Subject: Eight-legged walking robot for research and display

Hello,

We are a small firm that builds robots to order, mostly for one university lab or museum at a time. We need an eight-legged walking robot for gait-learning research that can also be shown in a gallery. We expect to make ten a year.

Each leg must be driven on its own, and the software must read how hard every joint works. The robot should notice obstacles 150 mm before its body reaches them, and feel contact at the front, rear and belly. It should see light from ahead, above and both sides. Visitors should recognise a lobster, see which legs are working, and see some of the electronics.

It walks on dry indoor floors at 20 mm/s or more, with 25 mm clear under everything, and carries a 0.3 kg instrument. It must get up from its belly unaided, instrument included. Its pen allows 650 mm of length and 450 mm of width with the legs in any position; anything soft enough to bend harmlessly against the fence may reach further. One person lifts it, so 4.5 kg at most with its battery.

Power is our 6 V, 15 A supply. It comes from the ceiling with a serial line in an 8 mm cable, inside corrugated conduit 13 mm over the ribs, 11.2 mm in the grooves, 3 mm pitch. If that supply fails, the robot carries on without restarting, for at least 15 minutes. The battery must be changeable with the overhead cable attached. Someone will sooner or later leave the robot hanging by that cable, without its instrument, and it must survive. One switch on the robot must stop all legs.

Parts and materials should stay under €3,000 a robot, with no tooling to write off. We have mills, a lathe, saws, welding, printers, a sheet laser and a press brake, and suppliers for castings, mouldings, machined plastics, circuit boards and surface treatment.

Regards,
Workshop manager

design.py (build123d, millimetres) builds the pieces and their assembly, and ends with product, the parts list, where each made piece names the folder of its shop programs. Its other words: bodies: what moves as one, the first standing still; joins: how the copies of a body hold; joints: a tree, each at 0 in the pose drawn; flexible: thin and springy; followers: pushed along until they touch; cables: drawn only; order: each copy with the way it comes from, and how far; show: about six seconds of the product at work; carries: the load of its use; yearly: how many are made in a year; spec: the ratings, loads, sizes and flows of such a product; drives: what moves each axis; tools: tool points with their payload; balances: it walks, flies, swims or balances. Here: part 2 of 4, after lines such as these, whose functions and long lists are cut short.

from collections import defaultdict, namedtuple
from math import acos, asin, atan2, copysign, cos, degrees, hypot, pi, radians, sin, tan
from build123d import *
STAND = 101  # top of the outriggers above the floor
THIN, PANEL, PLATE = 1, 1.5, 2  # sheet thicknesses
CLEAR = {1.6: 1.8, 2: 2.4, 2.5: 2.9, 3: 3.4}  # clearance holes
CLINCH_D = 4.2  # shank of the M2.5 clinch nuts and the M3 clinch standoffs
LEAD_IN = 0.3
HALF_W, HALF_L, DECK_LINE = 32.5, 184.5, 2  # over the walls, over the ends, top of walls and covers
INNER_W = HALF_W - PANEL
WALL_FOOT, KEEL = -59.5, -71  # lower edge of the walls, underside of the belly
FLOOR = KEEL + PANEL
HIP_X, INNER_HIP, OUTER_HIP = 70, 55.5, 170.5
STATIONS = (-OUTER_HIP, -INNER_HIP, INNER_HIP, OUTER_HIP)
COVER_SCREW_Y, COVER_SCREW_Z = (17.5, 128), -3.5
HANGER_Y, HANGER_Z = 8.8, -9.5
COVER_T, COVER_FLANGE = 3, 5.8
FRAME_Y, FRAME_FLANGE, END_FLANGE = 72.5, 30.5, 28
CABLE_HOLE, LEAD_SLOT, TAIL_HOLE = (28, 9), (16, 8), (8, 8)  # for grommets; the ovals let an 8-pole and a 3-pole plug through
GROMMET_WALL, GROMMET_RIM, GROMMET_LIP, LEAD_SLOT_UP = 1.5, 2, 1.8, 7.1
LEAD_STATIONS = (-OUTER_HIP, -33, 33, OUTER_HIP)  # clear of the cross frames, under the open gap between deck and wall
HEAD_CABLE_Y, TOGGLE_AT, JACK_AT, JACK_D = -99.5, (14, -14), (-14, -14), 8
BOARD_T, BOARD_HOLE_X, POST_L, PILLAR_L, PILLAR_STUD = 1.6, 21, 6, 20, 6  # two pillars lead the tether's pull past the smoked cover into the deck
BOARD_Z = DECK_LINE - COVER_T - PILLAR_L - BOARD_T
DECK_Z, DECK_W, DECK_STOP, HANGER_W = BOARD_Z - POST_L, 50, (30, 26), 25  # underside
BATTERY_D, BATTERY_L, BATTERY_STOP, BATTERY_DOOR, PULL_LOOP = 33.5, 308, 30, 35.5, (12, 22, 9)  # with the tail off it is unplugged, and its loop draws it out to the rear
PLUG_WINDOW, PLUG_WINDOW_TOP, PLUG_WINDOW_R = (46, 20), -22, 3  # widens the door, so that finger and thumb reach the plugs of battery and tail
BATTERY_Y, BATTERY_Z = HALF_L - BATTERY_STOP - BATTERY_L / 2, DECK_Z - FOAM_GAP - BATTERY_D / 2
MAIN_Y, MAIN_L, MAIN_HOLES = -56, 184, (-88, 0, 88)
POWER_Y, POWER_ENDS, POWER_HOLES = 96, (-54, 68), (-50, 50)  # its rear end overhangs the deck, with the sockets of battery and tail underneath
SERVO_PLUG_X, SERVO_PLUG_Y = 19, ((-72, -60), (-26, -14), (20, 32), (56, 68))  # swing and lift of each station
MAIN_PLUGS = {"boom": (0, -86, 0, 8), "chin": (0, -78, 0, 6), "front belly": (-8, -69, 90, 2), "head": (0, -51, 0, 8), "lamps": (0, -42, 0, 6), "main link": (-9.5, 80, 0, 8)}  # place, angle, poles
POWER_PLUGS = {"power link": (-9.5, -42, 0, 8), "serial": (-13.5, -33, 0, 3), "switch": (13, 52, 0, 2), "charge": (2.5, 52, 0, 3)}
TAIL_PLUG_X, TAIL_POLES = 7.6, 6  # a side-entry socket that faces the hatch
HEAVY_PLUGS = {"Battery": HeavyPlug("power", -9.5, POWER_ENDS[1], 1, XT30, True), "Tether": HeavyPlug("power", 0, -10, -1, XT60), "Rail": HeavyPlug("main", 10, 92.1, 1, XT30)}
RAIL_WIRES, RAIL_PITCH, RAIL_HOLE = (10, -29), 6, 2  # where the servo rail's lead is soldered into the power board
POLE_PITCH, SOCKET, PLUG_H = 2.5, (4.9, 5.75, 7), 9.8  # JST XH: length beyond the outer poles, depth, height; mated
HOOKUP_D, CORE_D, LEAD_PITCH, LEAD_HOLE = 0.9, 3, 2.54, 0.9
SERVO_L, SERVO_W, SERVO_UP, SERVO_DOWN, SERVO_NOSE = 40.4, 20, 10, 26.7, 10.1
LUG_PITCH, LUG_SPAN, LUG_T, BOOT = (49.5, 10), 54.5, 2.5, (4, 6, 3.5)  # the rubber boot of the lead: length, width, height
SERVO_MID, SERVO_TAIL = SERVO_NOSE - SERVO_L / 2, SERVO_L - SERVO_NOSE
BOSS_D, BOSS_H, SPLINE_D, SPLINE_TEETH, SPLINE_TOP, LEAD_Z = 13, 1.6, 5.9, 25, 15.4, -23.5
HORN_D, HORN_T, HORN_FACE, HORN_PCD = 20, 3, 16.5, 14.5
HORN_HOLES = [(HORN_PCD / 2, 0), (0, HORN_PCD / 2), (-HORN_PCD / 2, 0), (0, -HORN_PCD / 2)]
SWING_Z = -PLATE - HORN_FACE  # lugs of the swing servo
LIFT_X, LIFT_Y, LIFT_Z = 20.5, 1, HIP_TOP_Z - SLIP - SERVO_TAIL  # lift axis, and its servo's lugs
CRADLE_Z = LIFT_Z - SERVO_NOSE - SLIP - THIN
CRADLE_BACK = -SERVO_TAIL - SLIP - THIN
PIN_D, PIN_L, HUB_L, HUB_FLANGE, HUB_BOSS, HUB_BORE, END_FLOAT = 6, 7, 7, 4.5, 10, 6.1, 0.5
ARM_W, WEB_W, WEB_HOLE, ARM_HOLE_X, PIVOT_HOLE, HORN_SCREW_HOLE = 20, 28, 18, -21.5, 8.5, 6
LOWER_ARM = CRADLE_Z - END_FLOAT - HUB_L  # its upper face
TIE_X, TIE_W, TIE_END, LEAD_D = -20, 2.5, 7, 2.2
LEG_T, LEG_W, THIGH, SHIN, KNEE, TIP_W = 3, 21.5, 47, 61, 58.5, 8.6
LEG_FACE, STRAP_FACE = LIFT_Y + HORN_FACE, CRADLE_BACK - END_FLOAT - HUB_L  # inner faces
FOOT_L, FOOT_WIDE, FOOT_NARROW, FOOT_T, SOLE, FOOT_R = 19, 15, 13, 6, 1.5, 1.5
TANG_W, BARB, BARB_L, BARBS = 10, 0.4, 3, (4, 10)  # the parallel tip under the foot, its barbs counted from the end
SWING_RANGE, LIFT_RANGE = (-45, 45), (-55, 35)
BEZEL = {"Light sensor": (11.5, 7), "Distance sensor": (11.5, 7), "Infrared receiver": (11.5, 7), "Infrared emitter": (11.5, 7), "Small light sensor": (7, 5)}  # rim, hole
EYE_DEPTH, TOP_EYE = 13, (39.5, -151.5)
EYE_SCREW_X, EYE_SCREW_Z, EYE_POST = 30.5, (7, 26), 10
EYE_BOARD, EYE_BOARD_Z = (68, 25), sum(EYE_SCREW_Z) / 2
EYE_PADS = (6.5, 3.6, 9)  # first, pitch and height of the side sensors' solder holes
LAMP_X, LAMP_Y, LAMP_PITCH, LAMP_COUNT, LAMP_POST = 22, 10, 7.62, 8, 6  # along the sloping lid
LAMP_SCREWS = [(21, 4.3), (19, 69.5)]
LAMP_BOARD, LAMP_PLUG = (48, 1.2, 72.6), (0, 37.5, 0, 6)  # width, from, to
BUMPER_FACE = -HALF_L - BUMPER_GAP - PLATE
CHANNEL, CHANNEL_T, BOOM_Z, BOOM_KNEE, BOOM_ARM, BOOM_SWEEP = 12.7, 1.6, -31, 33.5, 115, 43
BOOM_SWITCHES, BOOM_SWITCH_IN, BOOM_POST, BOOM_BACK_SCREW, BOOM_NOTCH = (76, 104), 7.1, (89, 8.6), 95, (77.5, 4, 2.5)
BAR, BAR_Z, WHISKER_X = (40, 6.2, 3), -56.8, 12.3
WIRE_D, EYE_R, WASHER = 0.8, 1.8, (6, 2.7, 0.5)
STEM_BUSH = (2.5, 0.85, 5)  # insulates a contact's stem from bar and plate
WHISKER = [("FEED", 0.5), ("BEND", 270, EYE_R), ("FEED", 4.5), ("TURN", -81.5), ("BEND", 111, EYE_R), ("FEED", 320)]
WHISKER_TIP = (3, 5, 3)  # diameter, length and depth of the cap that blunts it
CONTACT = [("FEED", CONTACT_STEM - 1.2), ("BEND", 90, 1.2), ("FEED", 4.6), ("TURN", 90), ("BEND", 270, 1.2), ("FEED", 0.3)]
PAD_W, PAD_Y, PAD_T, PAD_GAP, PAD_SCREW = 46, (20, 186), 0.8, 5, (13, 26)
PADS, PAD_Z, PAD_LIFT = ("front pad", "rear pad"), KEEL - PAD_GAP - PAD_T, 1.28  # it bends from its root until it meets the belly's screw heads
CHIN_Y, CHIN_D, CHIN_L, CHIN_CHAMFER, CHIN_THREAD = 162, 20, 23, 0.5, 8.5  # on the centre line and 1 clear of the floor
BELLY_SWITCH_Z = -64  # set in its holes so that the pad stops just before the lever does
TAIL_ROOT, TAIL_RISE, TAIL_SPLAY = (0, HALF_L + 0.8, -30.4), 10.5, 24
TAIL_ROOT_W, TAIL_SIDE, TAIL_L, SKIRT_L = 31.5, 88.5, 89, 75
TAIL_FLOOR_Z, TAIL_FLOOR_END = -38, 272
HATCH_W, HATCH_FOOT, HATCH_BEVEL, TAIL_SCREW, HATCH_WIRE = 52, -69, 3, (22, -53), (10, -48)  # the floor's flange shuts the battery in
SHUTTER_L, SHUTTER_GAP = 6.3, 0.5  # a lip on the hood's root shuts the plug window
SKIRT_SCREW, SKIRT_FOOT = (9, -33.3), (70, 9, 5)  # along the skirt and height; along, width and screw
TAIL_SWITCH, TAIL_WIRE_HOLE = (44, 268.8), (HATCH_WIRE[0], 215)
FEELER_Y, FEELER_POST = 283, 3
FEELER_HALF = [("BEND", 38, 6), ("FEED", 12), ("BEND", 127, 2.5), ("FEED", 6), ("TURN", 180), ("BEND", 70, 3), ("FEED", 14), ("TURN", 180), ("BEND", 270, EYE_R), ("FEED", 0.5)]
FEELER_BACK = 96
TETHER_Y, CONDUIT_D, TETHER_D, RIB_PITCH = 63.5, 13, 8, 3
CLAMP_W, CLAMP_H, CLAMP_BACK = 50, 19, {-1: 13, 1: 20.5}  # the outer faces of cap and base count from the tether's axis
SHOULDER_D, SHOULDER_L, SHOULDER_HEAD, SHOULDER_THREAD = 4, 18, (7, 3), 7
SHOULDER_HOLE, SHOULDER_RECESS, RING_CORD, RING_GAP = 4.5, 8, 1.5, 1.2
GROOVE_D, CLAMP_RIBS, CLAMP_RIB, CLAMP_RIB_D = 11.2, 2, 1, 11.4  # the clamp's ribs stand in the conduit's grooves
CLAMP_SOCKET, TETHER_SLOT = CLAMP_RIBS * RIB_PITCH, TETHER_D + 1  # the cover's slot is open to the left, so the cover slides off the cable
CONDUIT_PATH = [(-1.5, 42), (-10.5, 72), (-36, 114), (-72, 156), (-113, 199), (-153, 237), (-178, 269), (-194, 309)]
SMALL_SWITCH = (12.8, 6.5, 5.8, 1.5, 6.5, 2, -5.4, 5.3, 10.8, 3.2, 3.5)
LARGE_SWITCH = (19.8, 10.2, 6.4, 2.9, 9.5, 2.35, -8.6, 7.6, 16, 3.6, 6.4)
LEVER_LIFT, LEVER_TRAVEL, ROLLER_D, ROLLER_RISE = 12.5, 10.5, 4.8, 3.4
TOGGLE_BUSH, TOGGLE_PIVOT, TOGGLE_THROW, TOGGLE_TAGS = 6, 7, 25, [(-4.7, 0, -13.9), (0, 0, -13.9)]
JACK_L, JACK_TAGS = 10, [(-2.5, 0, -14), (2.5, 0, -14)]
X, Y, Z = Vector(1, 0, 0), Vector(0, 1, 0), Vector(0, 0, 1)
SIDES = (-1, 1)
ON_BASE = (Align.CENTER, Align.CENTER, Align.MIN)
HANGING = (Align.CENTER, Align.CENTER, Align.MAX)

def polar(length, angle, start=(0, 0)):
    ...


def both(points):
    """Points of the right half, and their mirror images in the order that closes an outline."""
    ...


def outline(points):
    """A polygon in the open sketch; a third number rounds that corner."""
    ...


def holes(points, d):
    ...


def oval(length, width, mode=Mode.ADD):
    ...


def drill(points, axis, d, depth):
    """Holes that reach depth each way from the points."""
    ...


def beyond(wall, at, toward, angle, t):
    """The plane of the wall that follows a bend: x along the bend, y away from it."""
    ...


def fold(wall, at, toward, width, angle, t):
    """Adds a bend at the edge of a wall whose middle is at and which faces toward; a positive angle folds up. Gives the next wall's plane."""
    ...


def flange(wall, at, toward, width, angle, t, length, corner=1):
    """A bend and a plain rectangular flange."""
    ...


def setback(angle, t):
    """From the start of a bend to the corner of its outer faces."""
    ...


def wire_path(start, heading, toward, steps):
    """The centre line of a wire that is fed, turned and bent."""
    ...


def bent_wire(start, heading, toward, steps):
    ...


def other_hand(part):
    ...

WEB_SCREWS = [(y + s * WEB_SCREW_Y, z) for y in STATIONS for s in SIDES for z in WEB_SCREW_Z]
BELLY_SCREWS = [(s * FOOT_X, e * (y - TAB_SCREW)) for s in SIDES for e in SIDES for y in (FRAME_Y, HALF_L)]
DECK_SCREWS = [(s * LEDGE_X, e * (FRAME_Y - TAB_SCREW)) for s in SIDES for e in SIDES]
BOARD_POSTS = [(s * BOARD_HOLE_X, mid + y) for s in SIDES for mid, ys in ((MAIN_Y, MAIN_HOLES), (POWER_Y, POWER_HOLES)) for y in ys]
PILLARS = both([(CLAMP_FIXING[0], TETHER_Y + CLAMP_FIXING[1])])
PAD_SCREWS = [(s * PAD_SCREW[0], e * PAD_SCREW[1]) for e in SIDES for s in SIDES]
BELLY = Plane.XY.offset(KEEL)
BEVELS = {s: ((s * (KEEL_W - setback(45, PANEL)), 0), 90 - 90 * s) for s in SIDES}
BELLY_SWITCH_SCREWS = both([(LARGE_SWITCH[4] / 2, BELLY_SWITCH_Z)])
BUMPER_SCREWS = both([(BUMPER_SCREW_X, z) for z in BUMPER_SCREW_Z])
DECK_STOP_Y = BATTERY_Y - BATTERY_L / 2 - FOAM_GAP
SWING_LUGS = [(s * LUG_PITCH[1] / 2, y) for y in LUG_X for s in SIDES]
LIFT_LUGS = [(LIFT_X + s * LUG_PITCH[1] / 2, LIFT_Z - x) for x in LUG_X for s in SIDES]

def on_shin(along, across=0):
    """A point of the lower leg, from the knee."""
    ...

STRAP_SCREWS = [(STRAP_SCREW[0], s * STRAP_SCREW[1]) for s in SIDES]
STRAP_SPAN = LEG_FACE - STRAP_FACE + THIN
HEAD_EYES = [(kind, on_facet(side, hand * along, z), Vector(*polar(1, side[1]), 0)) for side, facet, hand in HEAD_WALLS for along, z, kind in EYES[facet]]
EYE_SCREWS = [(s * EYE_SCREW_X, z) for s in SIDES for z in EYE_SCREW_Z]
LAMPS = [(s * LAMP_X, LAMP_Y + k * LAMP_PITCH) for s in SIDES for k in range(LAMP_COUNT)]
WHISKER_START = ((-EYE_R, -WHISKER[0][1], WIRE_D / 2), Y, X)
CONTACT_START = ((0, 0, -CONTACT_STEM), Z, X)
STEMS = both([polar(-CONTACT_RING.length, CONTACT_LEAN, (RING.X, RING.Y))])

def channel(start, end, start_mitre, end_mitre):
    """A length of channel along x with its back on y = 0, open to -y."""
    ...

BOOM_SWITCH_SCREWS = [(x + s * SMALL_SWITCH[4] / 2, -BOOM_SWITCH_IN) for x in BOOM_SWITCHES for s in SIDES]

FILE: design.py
def make_left_boom_arm():
    along, wide, deep = BOOM_NOTCH
    with BuildPart() as arm:
        channel(0, BOOM_ARM, BOOM_SWEEP / 2, 0)
        drill([(BOOM_POST[0], -BOOM_POST[1], 0)], Z, CLEAR[2.5], CHANNEL)
        drill([(*p, -CHANNEL / 2) for p in BOOM_SWITCH_SCREWS], Z, CLEAR[1.6], CHANNEL_T)
        drill([(BOOM_BACK_SCREW, 0, 0)], Y, CLEAR[2.5], CHANNEL_T)
        with BuildSketch(Plane.XY.offset(CHANNEL / 2)):
            with Locations((along, 0)):
                SlotOverall(2 * deep, wide, rotation=90)
        extrude(amount=-deep, mode=Mode.SUBTRACT)
    return arm.part


def make_right_boom_arm():
    return other_hand(make_left_boom_arm())


def make_whisker_bar():
    with BuildPart() as bar:
        with BuildSketch():
            RectangleRounded(*BAR[:2], 1)
            holes(both([(WHISKER_X, 0)]), CLEAR[2.5])
            holes(STEMS, STEM_BUSH[0] + 0.1)
        extrude(amount=BAR[2])
    return bar.part


def make_left_whisker():
    return bent_wire(*WHISKER_START, WHISKER)


def make_right_whisker():
    return other_hand(make_left_whisker())


def make_whisker_contact():  # a ring that the bent whisker touches
    return bent_wire(*CONTACT_START, CONTACT)


# ---------------------------------------------------------------- tail

HOOD = Plane(Location(TAIL_ROOT, (TAIL_RISE, 0, 0)))
SKIRT_WAY = HOOD.from_local_coords(polar(1, 90 - TAIL_SPLAY)) - HOOD.origin
SKIRT_HEADING = degrees(atan2(SKIRT_WAY.Y, SKIRT_WAY.X))
SKIRT_FOLD = degrees(acos(HOOD.z_dir.dot(Vector(*polar(1, SKIRT_HEADING - 90), 0))))  # the skirts hang plumb
SKIRT_ROOT = (TAIL_ROOT_W - setback(SKIRT_FOLD, THIN) / cos(radians(TAIL_SPLAY)), 0)


def skirt_bend(s):
    x, y = polar(SKIRT_L / 2, 90 - TAIL_SPLAY, SKIRT_ROOT)
    return (s * x, y), 90 - s * (90 + TAIL_SPLAY)


SKIRT_CORNER = beyond(HOOD, *skirt_bend(1), -SKIRT_FOLD, THIN).from_local_coords((SKIRT_L / 2, 0))


def on_skirt(s, along, z, out=0):
    """A point on a skirt's inner face, from its front end."""
    x, y = polar(out, SKIRT_HEADING - 90, polar(along, SKIRT_HEADING, (SKIRT_CORNER.X, SKIRT_CORNER.Y)))
    return Vector(s * x, y, z)


def flat_on(plane, point):
    local = plane.to_local_coords(Vector(point))
    return local.X, local.Y


SKIRT_OUT = {s: on_skirt(s, 0, 0, 1) - on_skirt(s, 0, 0) for s in SIDES}
SKIRT_RUN = SKIRT_L * hypot(SKIRT_WAY.X, SKIRT_WAY.Y)


def make_tail_hood():
    along, wide, screw = SKIRT_FOOT
    hem, knee = TAIL_FLOOR_Z + 0.3, TAIL_FLOOR_Z + 2 * THIN
    side = lambda length, out=0: polar(out, -TAIL_SPLAY, polar(length, 90 - TAIL_SPLAY, SKIRT_ROOT))
    proud = setback(SKIRT_FOLD, THIN)
    tip = side(TAIL_SIDE, proud)
    with BuildPart() as hood:
        with BuildSketch(HOOD) as top:
            with BuildLine():
                edge = [SKIRT_ROOT, side(SKIRT_L), side(SKIRT_L, -1), side(SKIRT_L + 1, -1), side(SKIRT_L + 1, proud), tip]
                Polyline(*both(edge[::-1]))
                ThreePointArc(tip, (0, TAIL_L), (-tip[0], tip[1]))
            make_face()
            fillet([v for v in top.vertices() if abs(v.X) > tip[0] - 0.1], 2.5)
        extrude(amount=THIN)
        flange(HOOD, (0, 0), -90, PLUG_WINDOW[0] - 2 * SHUTTER_GAP, 90, THIN, SHUTTER_L, PLUG_WINDOW_R)
        for s in SIDES:
            skirt = fold(HOOD, *skirt_bend(s), SKIRT_L, -SKIRT_FOLD, THIN)
            lower = [(SKIRT_RUN, knee), (along - wide / 2 - 1, knee), (along - wide / 2 - 1, knee + 1), (along - wide / 2 - 2, knee + 1), (along - wide / 2 - 2, hem), (0, hem)]
            with BuildSketch(skirt):
                outline([(s * SKIRT_L / 2, 0), (-s * SKIRT_L / 2, 0), *[flat_on(skirt, on_skirt(s, *p)) for p in lower]])
            extrude(amount=THIN)
            middle = (SKIRT_RUN + along - wide / 2 - 1) / 2
            (x, y), (below_x, below_y) = (flat_on(skirt, on_skirt(s, middle, z)) for z in (knee, knee - 1))
            flange(skirt, (x, y), degrees(atan2(below_y - y, below_x - x)), 2 * (SKIRT_RUN - middle), 90, THIN, screw + 0.5, 2)
            drill([on_skirt(s, *SKIRT_SCREW)], SKIRT_OUT[s], CLEAR[2], THIN)
            drill([on_skirt(s, along - 1, TAIL_FLOOR_Z, screw)], Z, CLEAR[2], THIN)
    return hood.part


TAIL_FLOOR = Plane.XY.offset(TAIL_FLOOR_Z - PLATE)
FEELER_END = wire_path((FEELER_BACK / 2, FEELER_Y, 0), X, -Y, FEELER_HALF)
FEELER_EYES = both([(FEELER_END[-2].arc_center.X, FEELER_END[-2].arc_center.Y)])
FEELER_START = (FEELER_END[-1] @ 1, -(FEELER_END[-1] % 1), (FEELER_END[-2].arc_center - FEELER_END[-2] @ 1).normalized())
FEELER = [*FEELER_HALF[::-1], ("FEED", FEELER_BACK), *FEELER_HALF]
HATCH_SCREWS = [*both([TAIL_SCREW]), (0, BATTERY_Z)]  # the last holds the battery's stop
TAIL_SWITCH_SCREWS = both([(TAIL_SWITCH[0] + s * SMALL_SWITCH[4] / 2, TAIL_SWITCH[1]) for s in SIDES])


def make_tail_floor():
    along, wide, screw = SKIRT_FOOT
    root, tab, inset = HALF_L + 2 * PLATE, 9, -2 * PLATE
    side = lambda length, out: flat_on(TAIL_FLOOR, on_skirt(1, length, 0, out))
    with BuildPart() as floor:
        with BuildSketch(TAIL_FLOOR):
            outline(both([(HATCH_W / 2, root), side(4, inset), side(along - wide + 1, inset), (*side(along - wide + 1, screw + 3.5), 2),
                          (*side(along + 4, screw + 3.5), 2), side(along + 4, inset), (TAIL_SWITCH[0] + 8, TAIL_FLOOR_END, 2)]))
            holes([TAIL_WIRE_HOLE], TAIL_HOLE[0])
            holes(FEELER_EYES, CLINCH_D)
            holes(TAIL_SWITCH_SCREWS, 1.6)
        extrude(amount=PLATE)
        drop = TAIL_FLOOR_Z - 2 * PLATE - HATCH_FOOT
        with BuildSketch(fold(TAIL_FLOOR, (0, root), -90, HATCH_W, -90, PLATE)):
            outline(both([(HATCH_W / 2, 0), (HATCH_W / 2, drop - HATCH_BEVEL, 1), (HATCH_W / 2 - HATCH_BEVEL, drop, 1)]))
        extrude(amount=PLATE)
        for s in SIDES:
            flange(TAIL_FLOOR, flat_on(TAIL_FLOOR, on_skirt(s, SKIRT_SCREW[0], 0, inset)), 90 + s * (SKIRT_HEADING - 180), tab, 90, PLATE, 5.5)
            drill([on_skirt(s, *SKIRT_SCREW)], SKIRT_OUT[s], 2, PLATE)
            drill([on_skirt(s, along - 1, TAIL_FLOOR_Z, screw)], Z, 2, PLATE)
        for points, d in ((HATCH_SCREWS, CLEAR[2.5]), (BELLY_SWITCH_SCREWS, CLEAR[2]), ([HATCH_WIRE], TAIL_HOLE[0])):
            drill([(x, HALF_L, z) for x, z in points], Y, d, PLATE)
    return floor.part


def make_tail_feeler():
    return bent_wire(*FEELER_START, FEELER)


# ---------------------------------------------------------------- circuit boards

EYE_BOARD_PLANE = Plane((0, -HALF_L + THIN + EYE_POST, EYE_BOARD_Z), -X, Y)
BOARD_OUTLINES = {  # length in x, length in y, middle in y, mounting holes, their diameter
    "main": (DECK_W, MAIN_L, 0, both([(BOARD_HOLE_X, y) for y in MAIN_HOLES]), 3.2),
    "power": (DECK_W, POWER_ENDS[1] - POWER_ENDS[0], sum(POWER_ENDS) / 2, both([(BOARD_HOLE_X, y) for y in POWER_HOLES]) + [(x, y - POWER_Y) for x, y in PILLARS], 3.2),
    "sensor": (*EYE_BOARD, 0, [(x, z - EYE_BOARD_Z) for x, z in EYE_SCREWS], 2.2),
    "lamp": (LAMP_BOARD[0], LAMP_BOARD[2] - LAMP_BOARD[1], (LAMP_BOARD[1] + LAMP_BOARD[2]) / 2, both(LAMP_SCREWS), 2.2),
}
BOARD_CORNER = 1.5
FRONT_EYES = [(kind, -at[0], at[2] - EYE_BOARD_Z) for kind, at, out in HEAD_EYES if out.Y < -0.99]  # soldered straight into the sensor board
SIDE_EYES = {s: [k for k, (_, _, out) in enumerate(HEAD_EYES) if s * out.X > 0.1] for s in SIDES}


def eye_pad(s, number):
    """Where a side sensor's two wires enter the sensor board."""
    return -s * (EYE_PADS[0] + (len(SIDE_EYES[s]) - 1 - number) * EYE_PADS[1]), EYE_PADS[2]


def bare_board(name, leads=()):
    wide, long, middle, fixings, d = BOARD_OUTLINES[name]
    with BuildPart() as board:
        with BuildSketch():
            with Locations((0, middle)):
                RectangleRounded(wide, long, BOARD_CORNER)
            holes(fixings, d)
            if leads:
                holes(leads, LEAD_HOLE)
            for on, x, y, way, kind, _ in HEAVY_PLUGS.values():
                if on == name:
                    holes([(x + s * kind.pitch / 2, y - way * kind.pins_back) for s in SIDES], kind.hole)
            if name == "power":
                holes([(RAIL_WIRES[0] + s * RAIL_PITCH / 2, RAIL_WIRES[1]) for s in SIDES], RAIL_HOLE)
        extrude(amount=BOARD_T)
    return board.part


def make_main_board():
    return bare_board("main")


def make_power_board():
    return bare_board("power")


def make_sensor_board():
    return bare_board("sensor", [(x + s * LEAD_PITCH / 2, y + row * LEAD_PITCH / 2) for kind, x, y in FRONT_EYES for s in SIDES for row in (SIDES if kind == "Distance sensor" else (0,))])


def make_lamp_board():
    return bare_board("lamp", [(x, y + s * LEAD_PITCH / 2) for x, y in LAMPS for s in SIDES])


# ---------------------------------------------------------------- bought parts

def spline(d):
    """The corners of the 25-tooth servo spline."""
    return [polar(d / 2 - 0.3 * (k % 2), 180 * k / SPLINE_TEETH) for k in range(2 * SPLINE_TEETH)]


def make_servo_case():  # holds the motor, four spur stages, two ball races, the potentiometer and the amplifier
    with BuildPart() as case:
        with BuildSketch(Plane.XZ):
            outline([(SERVO_NOSE, -SERVO_DOWN), (SERVO_NOSE, SERVO_UP - 1), (SERVO_NOSE - 1, SERVO_UP), (5 - SERVO_TAIL, SERVO_UP), (-SERVO_TAIL, SERVO_UP - 4), (-SERVO_TAIL, -SERVO_DOWN)])
        extrude(amount=SERVO_W / 2, both=True)
        with BuildSketch(Plane.XY.offset(-SERVO_DOWN)):
            with Locations((SERVO_MID, 0)):
                RectangleRounded(SERVO_L, SERVO_W, 1.2)
        extrude(amount=SERVO_UP + SERVO_DOWN, mode=Mode.INTERSECT)
        for z in (-3, 5 - SERVO_DOWN + 2):  # seams of lid and floor
            with BuildSketch(Plane.XY.offset(z)):
                with Locations((SERVO_MID, 0)):
                    Rectangle(SERVO_L + 1, SERVO_W + 1)
                    RectangleRounded(SERVO_L - 0.5, SERVO_W - 0.5, 1, mode=Mode.SUBTRACT)
            extrude(amount=0.3, mode=Mode.SUBTRACT)
        with BuildSketch():
            with Locations((SERVO_MID, 0)):
                RectangleRounded(LUG_SPAN, SERVO_W, 2.5)
                with GridLocations(*LUG_PITCH, 2, 2):
                    Circle(CLEAR[2.5] / 2, mode=Mode.SUBTRACT)  # brass eyelets
        extrude(amount=LUG_T)
        with Locations((0, 0, SERVO_UP)):
            Cylinder(BOSS_D / 2, BOSS_H, align=ON_BASE)
            with Locations((-17, 0, 0)):
                Box(10, 15, 0.4, mode=Mode.SUBTRACT)  # recess for the label
        drill([(0, 0, SERVO_UP + BOSS_H)], Z, SPLINE_D + 0.1, 3)
        with Locations((SERVO_MID, 0, -SERVO_DOWN)):
            with GridLocations(SERVO_L - 5, SERVO_W - 5, 2, 2):
                Hole(1.7, 0.6)  # case screws
        with Locations((SERVO_NOSE, 0, LEAD_Z)):
            Box(*BOOT, align=(Align.MIN, Align.CENTER, Align.CENTER))
        drill([(SERVO_NOSE + BOOT[0], 0, LEAD_Z)], X, LEAD_D + 0.2, 2)  # where the lead comes out
    return case.part


def make_servo_output():
    neck = SERVO_UP + BOSS_H
    with BuildPart() as output:
        with Locations((0, 0, neck + 0.2)):
            Cylinder(SPLINE_D / 2, 3.1, align=HANGING)
        with BuildSketch(Plane.XY.offset(neck + 0.2)):
            outline(spline(SPLINE_D - 0.04))
        extrude(amount=SPLINE_TOP - neck - 0.2)
        drill([(0, 0, SPLINE_TOP)], Z, 3, 5.5)
    return output.part


def make_servo_horn():
    low = SERVO_UP + BOSS_H + 0.4
    with BuildPart() as horn:
        with Locations((0, 0, HORN_FACE)):
            Cylinder(HORN_D / 2, HORN_T, align=HANGING)
            Cylinder(4.5, HORN_FACE - low, align=HANGING)
        with BuildSketch(Plane.XY.offset(low)):
            outline(spline(SPLINE_D))
        extrude(amount=SPLINE_TOP - low, mode=Mode.SUBTRACT)
        drill([(0, 0, HORN_FACE)], Z, 3.2, HORN_T)
        drill([(*p, HORN_FACE) for p in HORN_HOLES], Z, 2, HORN_T)
    return horn.part


def make_foot():  # its sole is x = 0, the leg comes from -x
    with BuildPart() as foot:
        with BuildSketch():
            outline([(-FOOT_L, -FOOT_WIDE / 2), (0, -FOOT_NARROW / 2, FOOT_R), (0, FOOT_NARROW / 2, FOOT_R), (-FOOT_L, FOOT_WIDE / 2)])
        extrude(amount=FOOT_T / 2, both=True)
        fillet([e for e in foot.edges().filter_by(Plane.XY) if e.center().X > 0.1 - FOOT_L], 1.2)
        with Locations((-SOLE, 0, 0)):
            Box(FOOT_L, TANG_W, LEG_T - 0.2, align=(Align.MAX, Align.CENTER, Align.CENTER), mode=Mode.SUBTRACT)  # the cap is stretched over the leg's barbs
    return foot.part


PAN_HEADS = {1.6: (3.2, 1.3), 2: (4, 1.6), 2.5: (5, 2.1), 3: (5.6, 2.4)}


def make_screw(standard, d, length):
    head, high = {"ISO7045": PAN_HEADS[d], "ISO7380": (1.9 * d, 0.55 * d), "ISO4762": (1.8 * d, d), "ISO10642": (2.24 * d, 0)}[standard]
    with BuildPart() as screw:
        with BuildSketch(Plane.XZ):
            shank = [(0, -length), (0.4 * d, -length), (d / 2, 0.1 * d - length)]
            if standard == "ISO10642":
                outline([*shank, (d / 2, (d - head) / 2), (head / 2, 0), (0, 0)])
            else:
                rim, crown = {"ISO7045": (0.45, 0.6), "ISO7380": (0.25, 0.5), "ISO4762": (0.9, 0.9)}[standard]
                outline([*shank, (d / 2, 0), (head / 2, 0), (head / 2, rim * high), (head * (1 + crown) / 4 + 0.03 * d, (0.3 * rim + 0.7) * high), (crown * head / 2, high), (0, high)])
        revolve(axis=Axis.Z)
        with BuildSketch(Plane.XY.offset(high)):
            if standard == "ISO7045":
                Rectangle(0.9 * d, 0.22 * d)
                Rectangle(0.22 * d, 0.9 * d)
            else:
                RegularPolygon((0.4 if standard == "ISO4762" else 0.32) * d, 6, major_radius=False)
        extrude(amount=-0.36 * d, mode=Mode.SUBTRACT)
    return screw.part


def make_washer_screw(standard, length):  # M2.5 with a captive washer, which bears on z = 0
    with BuildPart() as screw:
        Cylinder(WASHER[0] / 2, WASHER[2], align=ON_BASE)
        with Locations((0, 0, WASHER[2])):
            add(make_screw(standard, 2.5, length))
    return screw.part


def make_hexagon(d, flats, high):
    """A nut or a hexagon standoff."""
    with BuildPart() as nut:
        with BuildSketch():
            RegularPolygon(flats / 2, 6, major_radius=False)
            Circle(d / 2, mode=Mode.SUBTRACT)
        extrude(amount=high)
    return nut.part


def make_pillar():  # its stud points down from z = 0
    with BuildPart() as pillar:
        with BuildSketch():
            RegularPolygon(2.75, 6, major_radius=False)
        extrude(amount=PILLAR_L)
        Cylinder(1.5, PILLAR_STUD, align=HANGING)
        drill([(0, 0, PILLAR_L)], Z, 3, PILLAR_L / 2)
    return pillar.part


def make_shoulder_screw():  # its shoulder seats on z = 0
    (head, high), neck, relief = SHOULDER_HEAD, 1.1, 1.5
    with BuildPart() as screw:
        with BuildSketch(Plane.XZ):
            outline([(0, -SHOULDER_THREAD), (1.2, -SHOULDER_THREAD), (1.5, LEAD_IN - SHOULDER_THREAD), (1.5, -relief), (neck, -relief), (neck, 0),
                     (SHOULDER_D / 2, 0), (SHOULDER_D / 2, SHOULDER_L), (head / 2, SHOULDER_L), (head / 2, SHOULDER_L + high, LEAD_IN), (0, SHOULDER_L + high)])
        revolve(axis=Axis.Z)
        with BuildSketch(Plane.XY.offset(SHOULDER_L + high)):
            RegularPolygon(1, 6, major_radius=False)
        extrude(amount=-high / 2, mode=Mode.SUBTRACT)
    return screw.part


def make_o_ring():
    with BuildPart() as ring:
        Torus((SHOULDER_D + RING_CORD) / 2, RING_CORD / 2)
    return ring.part


def make_sleeve(outer, bore, length):
    with BuildPart() as sleeve:
        Cylinder(outer / 2, length, align=ON_BASE)
        Hole(bore / 2)
    return sleeve.part


def make_clinch_nut(d, shank, body, high):
    with BuildPart() as nut:
        Cylinder(body / 2, high, align=ON_BASE)
        Cylinder(shank / 2, 0.9, align=HANGING)
        Hole(d / 2)
    return nut.part


def make_grommet(hole, panel, wall=GROMMET_WALL):
    with BuildPart() as grommet:
        for z in (0, -panel - GROMMET_LIP):
            with BuildSketch(Plane.XY.offset(z)):
                oval(*[size + 2 * GROMMET_RIM for size in hole])
            extrude(amount=GROMMET_LIP)
        rims = grommet.edges().group_by(Axis.Z)
        fillet(rims[0] + rims[-1], 0.8)
        with BuildSketch():
            oval(*hole)
        extrude(amount=-panel)
        with BuildSketch():
            oval(*[size - 2 * wall for size in hole])
        extrude(amount=panel + GROMMET_LIP, both=True, mode=Mode.SUBTRACT)
    return grommet.part


def make_whisker_tip():  # the wire ends at z = 0
    d, length, depth = WHISKER_TIP
    with BuildPart() as tip:
        with BuildSketch(Plane.XZ):
            bore = WIRE_D / 2 + 0.025
            outline([(0, 0), (bore, 0), (bore, -depth), (d / 2, -depth), (d / 2, length - depth, 1.4), (0, length - depth)])
        revolve(axis=Axis.Z)
    return tip.part


def make_cable_tie():  # round a lower arm and two leads, in the hip's frame
    under = LOWER_ARM - PLATE
    inside = [(ARM_W / 2, LOWER_ARM), (ARM_W / 2, under), (LEAD_D + 0.6, under - LEAD_D - 0.6)]
    outside = [(ARM_W / 2 + 1, LOWER_ARM + 1, 1), (ARM_W / 2 + 1, under - 0.7, 1), (LEAD_D + 0.8, under - LEAD_D - 1.6, 2)]
    with BuildPart() as tie:
        with BuildSketch(Plane.YZ):
            outline(both(outside))
            Polygon(*both(inside), align=None, mode=Mode.SUBTRACT)
        extrude(amount=TIE_W / 2, both=True)
        with Locations((0, ARM_W / 2 + 2.5, under)):
            Box(4.5, 4, 4.5)
            Box(TIE_W, 1, TIE_END, align=HANGING)  # its clipped end
    return tie.part


def make_battery():
    with BuildPart() as battery:
        Cylinder(BATTERY_D / 2, BATTERY_L, rotation=(90, 0, 0))
        fillet(battery.edges().filter_by(GeomType.CIRCLE), 2)
        wide, long, high = PULL_LOOP
        with BuildSketch(Plane.YZ):
            with Locations((BATTERY_L / 2, -high)):
                SlotOverall(2 * long, high)
                SlotOverall(2 * long - 1, high - 1, mode=Mode.SUBTRACT)
        extrude(amount=wide / 2, both=True)
    return battery.part


def make_sensor(rim, hole):  # its bezel lies on the wall at z = 0
    with BuildPart() as sensor:
        with BuildSketch(Plane.XZ):
            lens = hole / 2 - 1.2
            outline([(0, -7), (hole / 2 - 0.05, -7), (hole / 2 - 0.05, 0), (rim / 2, 0), (rim / 2, 0.9, 0.5), (lens + 0.9, 0.9), (lens, -0.6), (lens / 2, 0.2), (0, 0.4)])
        revolve(axis=Axis.Z)
        with Locations(*[(s * LEAD_PITCH / 2, 0, -7) for s in SIDES]):
            Cylinder(LEAD_HOLE / 2 - 0.1, EYE_DEPTH - 7, align=HANGING)
    return sensor.part


def make_distance_sensor():  # its round carrier lies on the wall at z = 0, so nothing narrows its view
    with BuildPart() as sensor:
        Cylinder(BEZEL["Distance sensor"][0] / 2, 1, align=ON_BASE)
        with Locations((0, 0, 1)):
            Box(6.4, 3, 1.6, align=ON_BASE)
        with Locations(*[(s * LEAD_PITCH / 2, row * LEAD_PITCH / 2, 0) for s in SIDES for row in SIDES]):
            Cylinder(LEAD_HOLE / 2 - 0.1, EYE_DEPTH, align=HANGING)
    return sensor.part


def make_lamp():
    with BuildPart() as lamp:
        with BuildSketch(Plane.XZ):
            outline([(0, 0), (2.9, 0), (2.9, 1), (2.5, 1), (2.5, 8.6, 2.4), (0, 8.6)])
        revolve(axis=Axis.Z)
        with Locations(*[(s * LEAD_PITCH / 2, 0, 0) for s in SIDES]):
            Cylinder(LEAD_HOLE / 2 - 0.1, LAMP_POST + BOARD_T, align=HANGING)
    return lamp.part


def make_switch_case(sizes):  # its holes lie along y, the lever is at +z
    length, high, thick, below, pitch, hole, hinge_x, hinge_z, _, wide, terminal = sizes
    with BuildPart() as case:
        with Locations((0, 0, -below)):
            Box(length, thick, high, align=ON_BASE)
        chamfer(case.edges().filter_by(Axis.Y), 0.4)
        drill([(s * pitch / 2, 0, 0) for s in SIDES], Y, hole, thick)
        drill([(hinge_x, 0, hinge_z)], Y, 1.3, wide / 2 + 0.1)
        with Locations(*[(k * 0.4 * length, 0, -below) for k in (-1, 0, 1)]):
            Box(0.5, 0.4 * thick, terminal, align=HANGING)
    return case.part


def make_switch_lever(sizes, roller=False):
    *_, hinge_x, hinge_z, reach, wide, _ = sizes
    with BuildPart() as lever:
        with Locations(Location((hinge_x, 0, hinge_z), (0, -LEVER_LIFT, 0))):
            Cylinder(0.6, wide, rotation=(90, 0, 0))
            with Locations((reach / 2, 0, 0)):
                Box(reach, wide, 0.3)
            if roller:
                with Locations((reach - 1, 0, 0)):
                    Box(2, wide, ROLLER_RISE, align=ON_BASE)
                with Locations((reach, 0, ROLLER_RISE)):
                    Cylinder(ROLLER_D / 2, wide, rotation=(90, 0, 0))
    return lever.part


def make_toggle_switch():  # the panel's inner face is z = 0
    with BuildPart() as switch:
        Box(13.2, 7.9, 9.7, align=HANGING)
        Cylinder(TOGGLE_BUSH / 2, 9, align=ON_BASE)
        drill([(0, 0, 9)], Z, 3.9, 4.5)
        with Locations(*TOGGLE_TAGS):
            Box(0.8, 2, 4.2, align=ON_BASE)
    return switch.part


def make_toggle_lever():
    with BuildPart() as lever:
        with Locations(Location((0, 0, TOGGLE_PIVOT), (0, TOGGLE_THROW / 2, 0))):
            Sphere(1.9)
            Cone(1, 1.4, 12, align=ON_BASE)
    return lever.part


def make_charge_socket():  # the panel's outer face is z = 0
    with BuildPart() as jack:
        Cylinder(JACK_D / 2, JACK_L, align=HANGING)
        Cylinder(JACK_D / 2 + 1.2, 2, align=ON_BASE)
        drill([(0, 0, 2)], Z, 5.7, 9.5)
        with Locations((0, 0, 1)):
            Cylinder(1, 8.5, align=HANGING)
        with Locations(*JACK_TAGS):
            Box(0.5, 2, -JACK_TAGS[0][2] - JACK_L, align=ON_BASE)
    return jack.part

def keyed_nose(kind):
    """The section that a heavy plug and its socket share."""
    x, y, key = kind.wide / 2 - 0.6, kind.high / 2 - 0.6, kind.high / 4
    outline([(-x, -y), (x - key, -y), (x, key - y), (x, y - key), (x - key, y), (-x, y)])
    holes(both([(kind.pitch / 2, 0)]), kind.hole)


def make_heavy_socket(kind):  # its mouth is z = 0
    with BuildPart() as socket:
        Box(kind.wide, kind.high, kind.long, align=HANGING)
        with BuildSketch():
            keyed_nose(kind)
        extrude(amount=-6, mode=Mode.SUBTRACT)
    return socket.part


def make_heavy_plug(kind):
    with BuildPart() as plug:
        Box(kind.wide, kind.high, kind.grip, align=ON_BASE)
        with BuildSketch():
            keyed_nose(kind)
        extrude(amount=-5.8)
        drill([(s * kind.pitch / 2, 0, kind.grip) for s in SIDES], Z, CORE_D, 2)
    return plug.part


def pole(poles, k):
    return (k - (poles - 1) / 2) * POLE_PITCH, 0


def plug_section(poles):
    """The outline that a plug and its socket share, with two keys."""
    half, depth = pole(poles, poles - 1)[0], SOCKET[1] - 1.6
    with Locations((0, -0.5)):
        Rectangle(2 * half + SOCKET[0] - 1.6, depth)
    with Locations((-half, depth / 2 - 0.1), (half, depth / 2 - 0.1)):
        Rectangle(1, 0.8)


def make_socket(poles):  # JST XH, standing on the board; the side-entry kind lies on its plain side
    with BuildPart() as socket:
        with Locations((0, -0.5, 0)):
            Box((poles - 1) * POLE_PITCH + SOCKET[0], *SOCKET[1:], align=ON_BASE)
        with BuildSketch(Plane.XY.offset(2)):
            plug_section(poles)
        extrude(amount=SOCKET[2], mode=Mode.SUBTRACT)
        with Locations(*[(*pole(poles, k), 2) for k in range(poles)]):
            Box(0.64, 0.64, 4, align=ON_BASE)
    return socket.part


def make_plug(poles):
    with BuildPart() as plug:
        with BuildSketch(Plane.XY.offset(2)):
            plug_section(poles)
        extrude(amount=PLUG_H - 2)
        with Locations((0, -0.5, PLUG_H)):
            Box((poles - 1) * POLE_PITCH + SOCKET[0], SOCKET[1] - 1.6, 1, align=HANGING)
        with Locations(*[(*pole(poles, k), 2) for k in range(poles)]):
            Box(0.64, 0.64, 4.5, align=ON_BASE, mode=Mode.SUBTRACT)
        with Locations(*[(*pole(poles, k), PLUG_H) for k in range(poles)]):
            Box(1.9, 2.2, 1, align=HANGING, mode=Mode.SUBTRACT)
    return plug.part


TAG_L, TAG_T = 7, 0.4


def make_solder_tag():
    with BuildPart() as tag:
        with BuildSketch():
            Circle(2.75)
            with Locations((0, TAG_L / 2)):
                SlotCenterToCenter(TAG_L, 2.6, rotation=90)
            holes([(0, 0)], 2.7)
            holes([(0, TAG_L)], 1.2)
        extrude(amount=TAG_T)
    return tag.part


CONDUIT_START = DECK_LINE + CLAMP_H - CLAMP_SOCKET
CONDUIT_FREE = DECK_LINE + CLAMP_H + RIB_PITCH - CLAMP_RIB / 2  # it stands straight up to this groove
CONDUIT_LINE = Edge.make_spline([(0, TETHER_Y, CONDUIT_FREE), *[(x, TETHER_Y, z) for x, z in CONDUIT_PATH]])


def make_conduit():
    ribs = round(CONDUIT_LINE.length / RIB_PITCH)
    ring = lambda u, d: Wire.make_circle(d / 2, Plane(CONDUIT_LINE @ u, Y, CONDUIT_LINE % u if u else Z))
    level = lambda z, d: Wire.make_circle(d / 2, Plane((0, TETHER_Y, z), Y, Z))
    crest = [(0.1, GROOVE_D), (0.4, CONDUIT_D), (1.6, CONDUIT_D), (1.9, GROOVE_D)]
    clamped = [level(CONDUIT_START + k * RIB_PITCH + z, d) for k in range(CLAMP_RIBS + 1) for z, d in crest]
    with BuildPart() as conduit:
        add(Solid.make_loft(clamped + [ring(k / ribs / 2, CONDUIT_D if k % 2 else GROOVE_D) for k in range(2 * ribs + 1)], ruled=True))
        add(Solid.make_loft([level(CONDUIT_START - 1, GROOVE_D - 1.6)] + [ring(k / 24, GROOVE_D - 1.6) for k in range(25)]), mode=Mode.SUBTRACT)
    return conduit.part


# ---------------------------------------------------------------- layout and order of assembly

BODY = Pos(0, 0, STAND)
HEEL = on_shin(SHIN + SOLE - FOOT_R, FOOT_R - FOOT_NARROW / 2)


def lift_onto(floor):
    """The lift at which a foot touches a floor that lies so far below the outriggers' top."""
    return degrees(atan2(HEEL[1], HEEL[0]) - asin((floor + LIFT_Z - FOOT_R) / hypot(*HEEL)))


STANCE = lift_onto(STAND)
POSE = {"right 1": (20, STANCE), "right 2": (-17, STANCE), "right 3": (-6, STANCE), "right 4": (20, -2.5),  # swing toward the nearer end, lift
        "left 1": (-7, 0.5), "left 2": (26, -4), "left 3": (15, STANCE), "left 4": (-7, STANCE)}

MASS, PAYLOAD, FEET_DOWN = 3800, 0.3, 6

places, bodies, joins, order = defaultdict(list), defaultdict(list, frame=[]), [], []
joints, drives, cables, feet, followers = [], [], [], [], []
sockets, eyes = {}, []  # place, poles and copy by name; copy and place


def seat(at, z=Z, x=None, flip=(1, 1, 1)):
    """A place by its origin and axes, mirrored by flip."""
    x = x if x is not None else (Y if abs(Vector(z).X) > 0.99 else X - Vector(z) * Vector(z).X)
    return Plane(*[Vector(*(f * c for f, c in zip(flip, Vector(v)))) for v in (at, x, z)]).location


def way_of(place, direction=Z):
    return list(Plane(place).from_local_coords(Vector(direction)) - place.position)


def point(place, at):
    return list(Plane(place).from_local_coords(Vector(at)))


def copy_of(piece, place, body="frame"):
    places[piece].append(place)
    bodies[body].append(name := f"{piece}-{len(places[piece])}")
    return name


def put(steps, piece, spots, body="frame", way=Z, travel=25, **more):
    """Places copies of a piece, and lists the step in which they come from way, in their own frame."""
    names, batches = [], defaultdict(list)
    for place in spots if isinstance(spots, list) else [spots]:
        names.append(copy_of(piece, place, body))
        batches[tuple(round(c, 6) for c in way_of(place, way))].append(names[-1])
    steps += [{"put": batch, **(more or {"from": list(direction), "travel": travel})} for direction, batch in batches.items()]
    return names


def put_unit(steps, parts, place, way, travel=30):
    """The fixed and the moving part of a bought unit, each with its body."""
    names = [copy_of(piece, place, body) for piece, body in parts]
    steps.append({"put": names, "from": way_of(place, way), "travel": travel})
    return names


def put_group(steps, name, group, way, travel):
    steps += [{"group": name, "steps": group}, {"put": ["@" + name], "from": list(way), "travel": travel}]


def join(names, other, kind):
    joins.extend([name, other, kind] for name in names)


def screws(steps, size, frame, points, axis, body="frame"):
    return put(steps, size, [frame * seat(p, axis) for p in points], body, travel=int(size.rpartition("x")[2]) + 3)


def nuts(steps, size, frame, points, axis, body="frame"):
    return put(steps, size, [frame * seat(p, axis) for p in points], body, travel=5)


def put_switch(steps, piece, sizes, place, way, name):
    """A lever switch, whose lever is a body of its own."""
    _, lever = put_unit(steps, [(piece, "frame"), (piece + " lever", name + " lever")], place, way)
    joints.append({"name": name, "type": "hinge", "on": "frame", "moves": name + " lever", "at": point(place, (sizes[6], 0, sizes[7])), "axis": way_of(place, Y), "range": [0, LEVER_TRAVEL]})
    return lever


def put_belly_switch(steps, end, e, inner):
    """A lever switch over a belly pad, on the inner face of a plate."""
    face = BODY * seat((0, e * inner, 0), Z, X * e)
    lever = put_switch(steps, "Belly switch", LARGE_SWITCH, face * seat((0, -LARGE_SWITCH[2] / 2, BELLY_SWITCH_Z), -Z, -X), -Y, f"{end} belly switch")
    followers.append({"joint": f"{end} belly switch", "between": [lever, f"Belly pad-{SIDES.index(e) + 1}"], "toward": -1})
    screws(steps, "Pan screw M2x10", face, [(x, PLATE, z) for x, z in BELLY_SWITCH_SCREWS], Y)
    nuts(steps, "Nut M2", face, [(x, -LARGE_SWITCH[2], z) for x, z in BELLY_SWITCH_SCREWS], -Y)


def clinch(steps, piece, spots, sheet, **more):
    join(put(steps, piece, spots, **({"travel": 5} | more)), sheet, "press")


def put_board(steps, piece, frame, plugs, face=Pos(0, 0, BOARD_T)):
    """A board with its sockets."""
    board, = put(steps, piece, frame)
    for name, (x, y, angle, poles) in plugs.items():
        place = frame * Pos(x, y, 0) * face * Rot(0, 0, angle)
        sockets[name] = place, poles, put(steps, f"Socket {poles}-pole", place, travel=5)[0]
        join([sockets[name][2]], board, "solder")
    return board


def plug_in(steps, *names):
    for place, poles, socket in map(sockets.get, names):
        join(put(steps, f"Plug {poles}-pole", place, travel=6), socket, "press")  # its contacts' springs and a detent hold it


MAIN_FRAME, POWER_FRAME = BODY * Pos(0, MAIN_Y, BOARD_Z), BODY * Pos(0, POWER_Y, BOARD_Z)
BOARD_FRAMES = {"main": MAIN_FRAME, "power": POWER_FRAME}
MOUTHS = {name: BOARD_FRAMES[on] * seat((x, y, -kind.high / 2 if underneath else BOARD_T + kind.high / 2), Y * way) for name, (on, x, y, way, kind, underneath) in HEAVY_PLUGS.items()}
TAIL_SOCKET = POWER_FRAME * seat((TAIL_PLUG_X, POWER_ENDS[1] - SOCKET[2], -SOCKET[1] / 2 - 0.5), Y)
SERVO_PLUGS = {f"{axis} {side} {station + 1}": (s * SERVO_PLUG_X, y, 90 * s, 3)
               for s, side in zip(SIDES, ("right", "left")) for station, ys in enumerate(SERVO_PLUG_Y) for axis, y in zip(("swing", "lift"), ys)}


def plug_heavy(name):
    join(put(order, f"{name} plug", MOUTHS[name], travel=7), f"{name} socket-1", "press")  # its contacts' springs hold it


def lay_hull():
    """Belly, frames, deck, boards, walls and outriggers."""
    belly, = put(order, "Belly", BODY)
    clinch(order, "Clinch nut", [BODY * seat((*p, FLOOR)) for p in PAD_SCREWS], belly)
    for at, toward in BEVELS.values():
        bevel = beyond(BELLY, at, toward, 45, PANEL)
        join(put(order, "Lead grommet", [BODY * bevel.location * seat((y, LEAD_SLOT_UP, 0), -Z) for y in LEAD_STATIONS], travel=8), belly, "snap")
    put(order, "Cross frame", [BODY * seat((0, e * FRAME_Y, 0), Z, X * e) for e in SIDES], travel=80)
    put(order, "Battery trough", BODY, travel=80)

    plate, = put(group := [], "Front plate", BODY * seat((0, -HALF_L, 0), Z, -X))
    clinch(group, "Clinch nut", [BODY * seat((x, PLATE - HALF_L, z), Y) for x, z in BUMPER_SCREWS], plate)
    join(put(group, "Nose grommet", BODY * seat((0, -HALF_L, BOOM_Z), -Y), travel=8), plate, "snap")
    put_belly_switch(group, "front", -1, HALF_L - PLATE)
    put_group(order, "front end", group, Z, 80)

    plate, = put(group := [], "Rear plate", face := BODY * Pos(0, HALF_L, 0))
    clinch(group, "Clinch nut", [face * seat((x, -PLATE, z), -Y) for x, z in both([TAIL_SCREW])], plate)
    toggle = face * seat((TOGGLE_AT[0], -PLATE, TOGGLE_AT[1]), Y)
    group.append({"put": [copy_of("Power switch", toggle), copy_of("Power switch lever", toggle, "toggle")], "path": [[0, -9.5, 0], [-1.5, 0, 0], [0, -15, 0]]})
    put(group, "Switch nut", toggle * Pos(0, 0, PLATE), path=[[0, 7.5, 0], [1.5, 0, 0], [0, 15, 0]])
    joints.append({"name": "power switch", "type": "hinge", "on": "frame", "moves": "toggle", "at": point(toggle, (0, 0, TOGGLE_PIVOT)), "axis": way_of(toggle, -Y), "range": [0, TOGGLE_THROW]})
    put(group, "Charge socket", face * seat((JACK_AT[0], 0, JACK_AT[1]), Y))
    put(group, "Socket nut", face * seat((JACK_AT[0], -PLATE, JACK_AT[1]), -Y), travel=15)
    put_group(order, "rear end", group, Z, 80)
    screws(order, "Pan screw M2x4", BODY, [(*p, KEEL) for p in BELLY_SCREWS], -Z)

    deck, = put(group := [], "Deck", BODY)
    clinch(group, "Board post", [BODY * seat((*p, DECK_Z)) for p in BOARD_POSTS + PILLARS], deck, way=-Z, travel=10)
    clinch(group, "Small clinch nut", [BODY * seat((s * (INNER_W - PANEL), e * HANGER_Y, HANGER_Z), X * -s) for s in SIDES for e in SIDES], deck)
    pads = [seat((0, e * FRAME_Y, DECK_Z), -Z) for e in SIDES] + [seat((0, DECK_STOP_Y, BATTERY_Z), Y)]
    join(put(group, "Foam strip", [BODY * pad for pad in pads]), deck, "glue")
    put_group(order, "deck", group, Z, 60)
    screws(order, "Pan screw M2x4", BODY, [(*p, DECK_Z + PANEL) for p in DECK_SCREWS], Z)
    for which, plugs in (("main", MAIN_PLUGS | SERVO_PLUGS), ("power", POWER_PLUGS)):
        board = put_board(group := [], f"{which.capitalize()} board", BOARD_FRAMES[which], plugs)
        for name, plug in HEAVY_PLUGS.items():
            if plug.board == which:
                join(put(group, f"{name} socket", MOUTHS[name], way=Y * (plug.way if plug.underneath else -plug.way), travel=5), board, "solder")
        if which == "power":
            sockets["rear"] = TAIL_SOCKET, TAIL_POLES, put(group, "Side socket", TAIL_SOCKET, way=Y, travel=5)[0]
            join([sockets["rear"][2]], board, "solder")
        put_group(order, f"{which} board", group, Z, 40)
    screws(order, "Pan screw M3x6", BODY, [(*p, BOARD_Z + BOARD_T) for p in BOARD_POSTS], Z)
    put(order, "Tether pillar", [BODY * seat((*p, BOARD_Z + BOARD_T)) for p in PILLARS], travel=10)
    plug_heavy("Rail")
    for s in SIDES:
        side = BODY * seat((0, 0, 0), Z, X * s)
        put(order, "Side wall", side * Pos(INNER_W, 0, 0), way=X)
        screws(order, "Pan screw M2x5", side, [(HALF_W, e * HANGER_Y, HANGER_Z) for e in SIDES], X)
        put(order, "Outrigger", [side * Pos(HIP_X, s * y, 0) for y in STATIONS], way=X)
        screws(order, "Countersunk screw M2x6", side, [(HALF_W + PLATE, y, z) for y, z in WEB_SCREWS], X)
        put(order, "Cleat", [side * Pos(INNER_W, s * y, DECK_LINE - COVER_T) for y in COVER_SCREW_Y])
        screws(order, "Pan screw M2x5", side, [(HALF_W, s * y, COVER_SCREW_Z) for y in COVER_SCREW_Y], X)
    plug_in(order, "main link", "power link", "switch", "charge", "front belly")


def cable(d, finish, *through):
    """Each point is (body, frame, place, direction)."""
    cables.append({"d": d, "finish": finish, "through": [[body, point(frame, at), way_of(frame, Vector(way).normalized())] for body, frame, at, way in through]})


def lay_leg(name, index):
    """One hip with its leg, built aside and slid into its outrigger. Each idler pin goes in last, through its hub."""
    side, station = (-1 if name.startswith("right") else 1), index % 4
    swing, lift = POSE[name]
    hand = side * (1 if STATIONS[station] > 0 else -1)
    flip, handed = (1, hand, 1), (lambda piece: piece if hand > 0 else "Mirrored " + piece.lower())
    root = BODY * seat((side * HIP_X, STATIONS[station], 0), Z, X * side)
    hip, hip_body, leg_body = root * Rot(0, 0, hand * swing), f"hip {name}", f"leg {name}"
    on_hip = lambda at, z=Z, x=None: hip * seat(at, z, x, flip)
    mirrored = lambda points: [(x, hand * y, z) for x, y, z in points]
    thigh = Vector(cos(radians(lift)), 0, sin(radians(lift)))
    leg = on_hip((LIFT_X, LEG_FACE, LIFT_Z), Y, thigh)

    group = []
    cradle, = put(group, handed("Hip cradle"), hip, hip_body)
    pins = [on_hip((0, 0, CRADLE_Z), -Z), on_hip((LIFT_X, CRADLE_BACK, LIFT_Z), -Y)]
    clinch(group, "Clinch nut", [pin * seat((0, 0, -THIN), -Z) for pin in pins], cradle, body=hip_body)

    def put_pin(steps, place):
        put(steps, "Idler pin", place, hip_body, travel=10)
        screws(steps, "Pan screw M2.5x10", place, [(0, 0, PIN_L)], Z, hip_body)

    lift_servo, swing_servo = on_hip((LIFT_X, LIFT_Y, LIFT_Z), Y, -Z), on_hip((0, 0, SWING_Z), Z, Y)
    lift_case, lift_output = copy_of("Servo case", lift_servo, hip_body), copy_of("Servo output", lift_servo * Rot(0, 0, -hand * (90 + lift)), leg_body)
    group.append({"put": [lift_case, lift_output], "from": way_of(hip, X), "travel": 30})
    swing_case, swing_output = copy_of("Servo case", swing_servo, hip_body), copy_of("Servo output", root * Pos(0, 0, SWING_Z))
    group.append({"put": [swing_case, swing_output], "from": list(Z), "travel": 50})
    put(group, handed("Hip top"), hip, hip_body)
    for size, lugs in (("Pan screw M2.5x6", SWING_LUGS[:2]), ("Pan screw M2.5x8", SWING_LUGS[2:])):
        screws(group, size, hip, mirrored([(x, y, SWING_Z + LUG_T + THIN) for x, y in lugs]), Z, hip_body)
    put(group, "Nut M2.5", [on_hip((x, y, SWING_Z), -Z) for x, y in SWING_LUGS[:2]], hip_body, path=[[0, 0, -5], way_of(hip, Y * hand * 20)])
    nuts(group, "Nut M2.5", hip, mirrored([(x, y, SWING_Z - THIN) for x, y in SWING_LUGS[2:]]), -Z, hip_body)
    screws(group, "Pan screw M2.5x6", hip, mirrored([(x, LIFT_Y - THIN, z) for x, z in LIFT_LUGS]), -Y * hand, hip_body)
    nuts(group, "Nut M2.5", hip, mirrored([(x, LIFT_Y + LUG_T, z) for x, z in LIFT_LUGS]), Y * hand, hip_body)
    put(group, "Servo horn", root * Pos(0, 0, SWING_Z), travel=10)
    put(group, "Servo horn", leg * Pos(0, 0, -HORN_FACE), leg_body, travel=10)

    limb = []
    plate, = put(limb, handed("Leg"), leg, leg_body)
    sole = seat((*on_shin(SHIN + SOLE), LEG_T / 2), Z, Vector(*polar(1, KNEE), 0), flip)
    join(foot := put(limb, "Foot", leg * sole, leg_body, X), plate, "press")
    put(limb, "Strap", leg, leg_body, -Z)
    put(limb, "Idler hub", leg * seat((0, 0, STRAP_FACE - LEG_FACE), -Z), leg_body, -Z, 12)
    screws(limb, "Pan screw M2x5", leg, [(*p, -STRAP_SPAN) for p in HORN_HOLES], -Z, leg_body)
    screws(limb, "Countersunk screw M2x6", leg, [(*p, LEG_T) for p in STRAP_SCREWS], Z, leg_body)
    nuts(limb, "Nut M2", leg, [(*p, -THIN) for p in STRAP_SCREWS], -Z, leg_body)
    put_group(group, leg_body, limb, way_of(leg, X), 45)
    screws(group, "Countersunk screw M2x6", leg, [(*p, LEG_T) for p in HORN_HOLES], Z, leg_body)
    screws(group, "Horn screw M3x6", leg, [(0, 0, 0)], Z, leg_body)
    put_pin(group, pins[1])
    put(order, "Idler hub", root * seat((0, 0, LOWER_ARM), -Z), way=-Z, travel=12)
    screws(order, "Pan screw M2x6", root, [(*p, LOWER_ARM - PLATE) for p in HORN_HOLES], -Z)
    put_group(order, hip_body, group, way_of(root, X), 90)
    screws(order, "Countersunk screw M2x5", root, [(*p, 0) for p in HORN_HOLES], Z)
    screws(order, "Horn screw M3x6", root, [(0, 0, -PLATE)], Z)
    put_pin(order, pins[0])
    join(put(order, "Cable tie", root * seat((TIE_X, 0, 0), Z, X * hand), in_place="tied"), f"Outrigger-{index + 1}", "tie")
    plug_in(order, f"swing {name}", f"lift {name}")

    joints.append({"name": f"swing {name}", "type": "hinge", "on": "frame", "moves": hip_body, "at": point(root, (0, 0, 0)), "axis": [0, 0, hand], "range": [a - swing for a in SWING_RANGE]})
    joints.append({"name": f"lift {name}", "type": "hinge", "on": hip_body, "moves": leg_body, "at": point(leg, (0, 0, 0)), "axis": way_of(hip, -Y), "range": [a - lift for a in LIFT_RANGE]})
    for joint, parts in ((f"swing {name}", [swing_case, swing_output]), (f"lift {name}", [lift_case, lift_output])):
        drives.append({"joint": joint, "by": parts, "rated": 0.85, "peak": 2.3, "speed": 370, "brake": False})  # at 6 V: a third of stall, stall behind fuse and shunt, speed without load
    feet.append({"on": foot[0], "at": point(leg * sole, (0, 0, 0)), "payload_kg": round((MASS / 1000 + PAYLOAD) / FEET_DOWN, 2)})  # a foot's share of the laden robot

    # Each lead loops under the swing axis, runs along the lower arm and climbs inside the wall. A hook from above draws its plug through the oval grommet and straight up the 6 mm gap.
    at = lambda body, frame, p, way: (body, frame, mirrored([p])[0], mirrored([way])[0])
    under, grommet = LOWER_ARM - PLATE - LEAD_D / 2 - 0.2, beyond(BELLY, *BEVELS[1], 45, PANEL).from_local_coords((0, LEAD_SLOT_UP, PANEL / 2))
    loops = ([at(hip_body, hip, (0, SERVO_NOSE + BOOT[0] - 1, SWING_Z + LEAD_Z), Y), at(hip_body, hip, (0, 23, -53), -Z), at(hip_body, hip, (2, 13, -67), (0, -1, -0.4)), at("frame", root, (-8, 3, -66), (-1, -0.3, 0.5))],
             [at(hip_body, hip, (LIFT_X, LIFT_Y + LEAD_Z, LIFT_Z - SERVO_NOSE - BOOT[0] + 1), -Z), at(hip_body, hip, (17, -21, -64), (-0.6, 0.3, -1)), at(hip_body, hip, (6, -12, -70), (-1, 1, 0)), at("frame", root, (-6, -3, -66), (-1, 0.3, 0.5))])
    for k, (loop, finish) in enumerate(zip(loops, ("white plastic", "red plastic"))):
        across = (LEAD_D / 2 + 0.05) * (1 - 2 * k)
        y, plug = LEAD_STATIONS[station] + side * hand * across, MAIN_Y + SERVO_PLUG_Y[station][k]
        toward, rail = (1 if plug > y else -1), (27.5, -17 + 3 * k)
        inside = [((grommet.X, y, grommet.Z), (-1, 0, 1)), ((24, y, -56), Z), ((rail[0], y, -31), Z)]
        if abs(plug - y) > 48:
            inside += [((rail[0], y + 12 * toward, rail[1]), Y * toward), ((rail[0], plug - 34 * toward, rail[1]), Y * toward)]
        else:
            inside += [((rail[0], y, BOARD_Z + BOARD_T), Z)]
        inside += [((SERVO_PLUG_X, plug - 7 * toward, -4.5), Y * toward), ((SERVO_PLUG_X, plug, BOARD_Z + BOARD_T + PLUG_H), -Z)]
        outside = ("frame", BODY, (side * 35, y, -70), X * -side)
        cable(LEAD_D, finish, *loop, at("frame", root, (TIE_X, across, under), -X), outside,
              *[("frame", BODY, (side * p[0], p[1], p[2]), (side * Vector(w).X, Vector(w).Y, Vector(w).Z)) for p, w in inside])


def lay_pads():
    for e, name in zip(SIDES, PADS):
        pad, group = BODY * seat((0, 0, 0), Z, X * e), []
        leaf, = put(group, "Belly pad", pad, name)
        put(order, "Pad spacer", [pad * seat((*p, PAD_Z + PAD_T)) for p in both([PAD_SCREW])], way=-Z)
        if e < 0:
            put(group, "Chin post", pad * Pos(0, CHIN_Y, PAD_Z), name, -Z)
            screws(group, "Pan screw M3x8", pad, [(0, CHIN_Y, PAD_Z + PAD_T)], Z, name)
            put_group(order, name, group, -Z, 30)
        else:
            order.append({**group[0], "from": list(-Z)})
        screws(order, "Pan screw M2.5x10", pad, [(*p, PAD_Z) for p in both([PAD_SCREW])], -Z)
        joints.append({"name": name, "type": "hinge", "on": "frame", "moves": name, "at": point(pad, (0, PAD_SCREW[1], PAD_Z + PAD_T / 2)), "axis": way_of(pad, X), "range": [0, PAD_LIFT], "flexes": leaf})


BOOM = BODY * Pos(0, BUMPER_FACE, BOOM_Z)


def on_arm(s, at, z=Z, x=X):
    """A place on a boom arm, given in the left arm's frame."""
    arm = seat((BOOM_KNEE, 0, 0), Z, Vector(*polar(1, -BOOM_SWEEP), 0), (s, 1, 1))
    return BOOM * arm * seat(at, z, x, (1, s, 1))
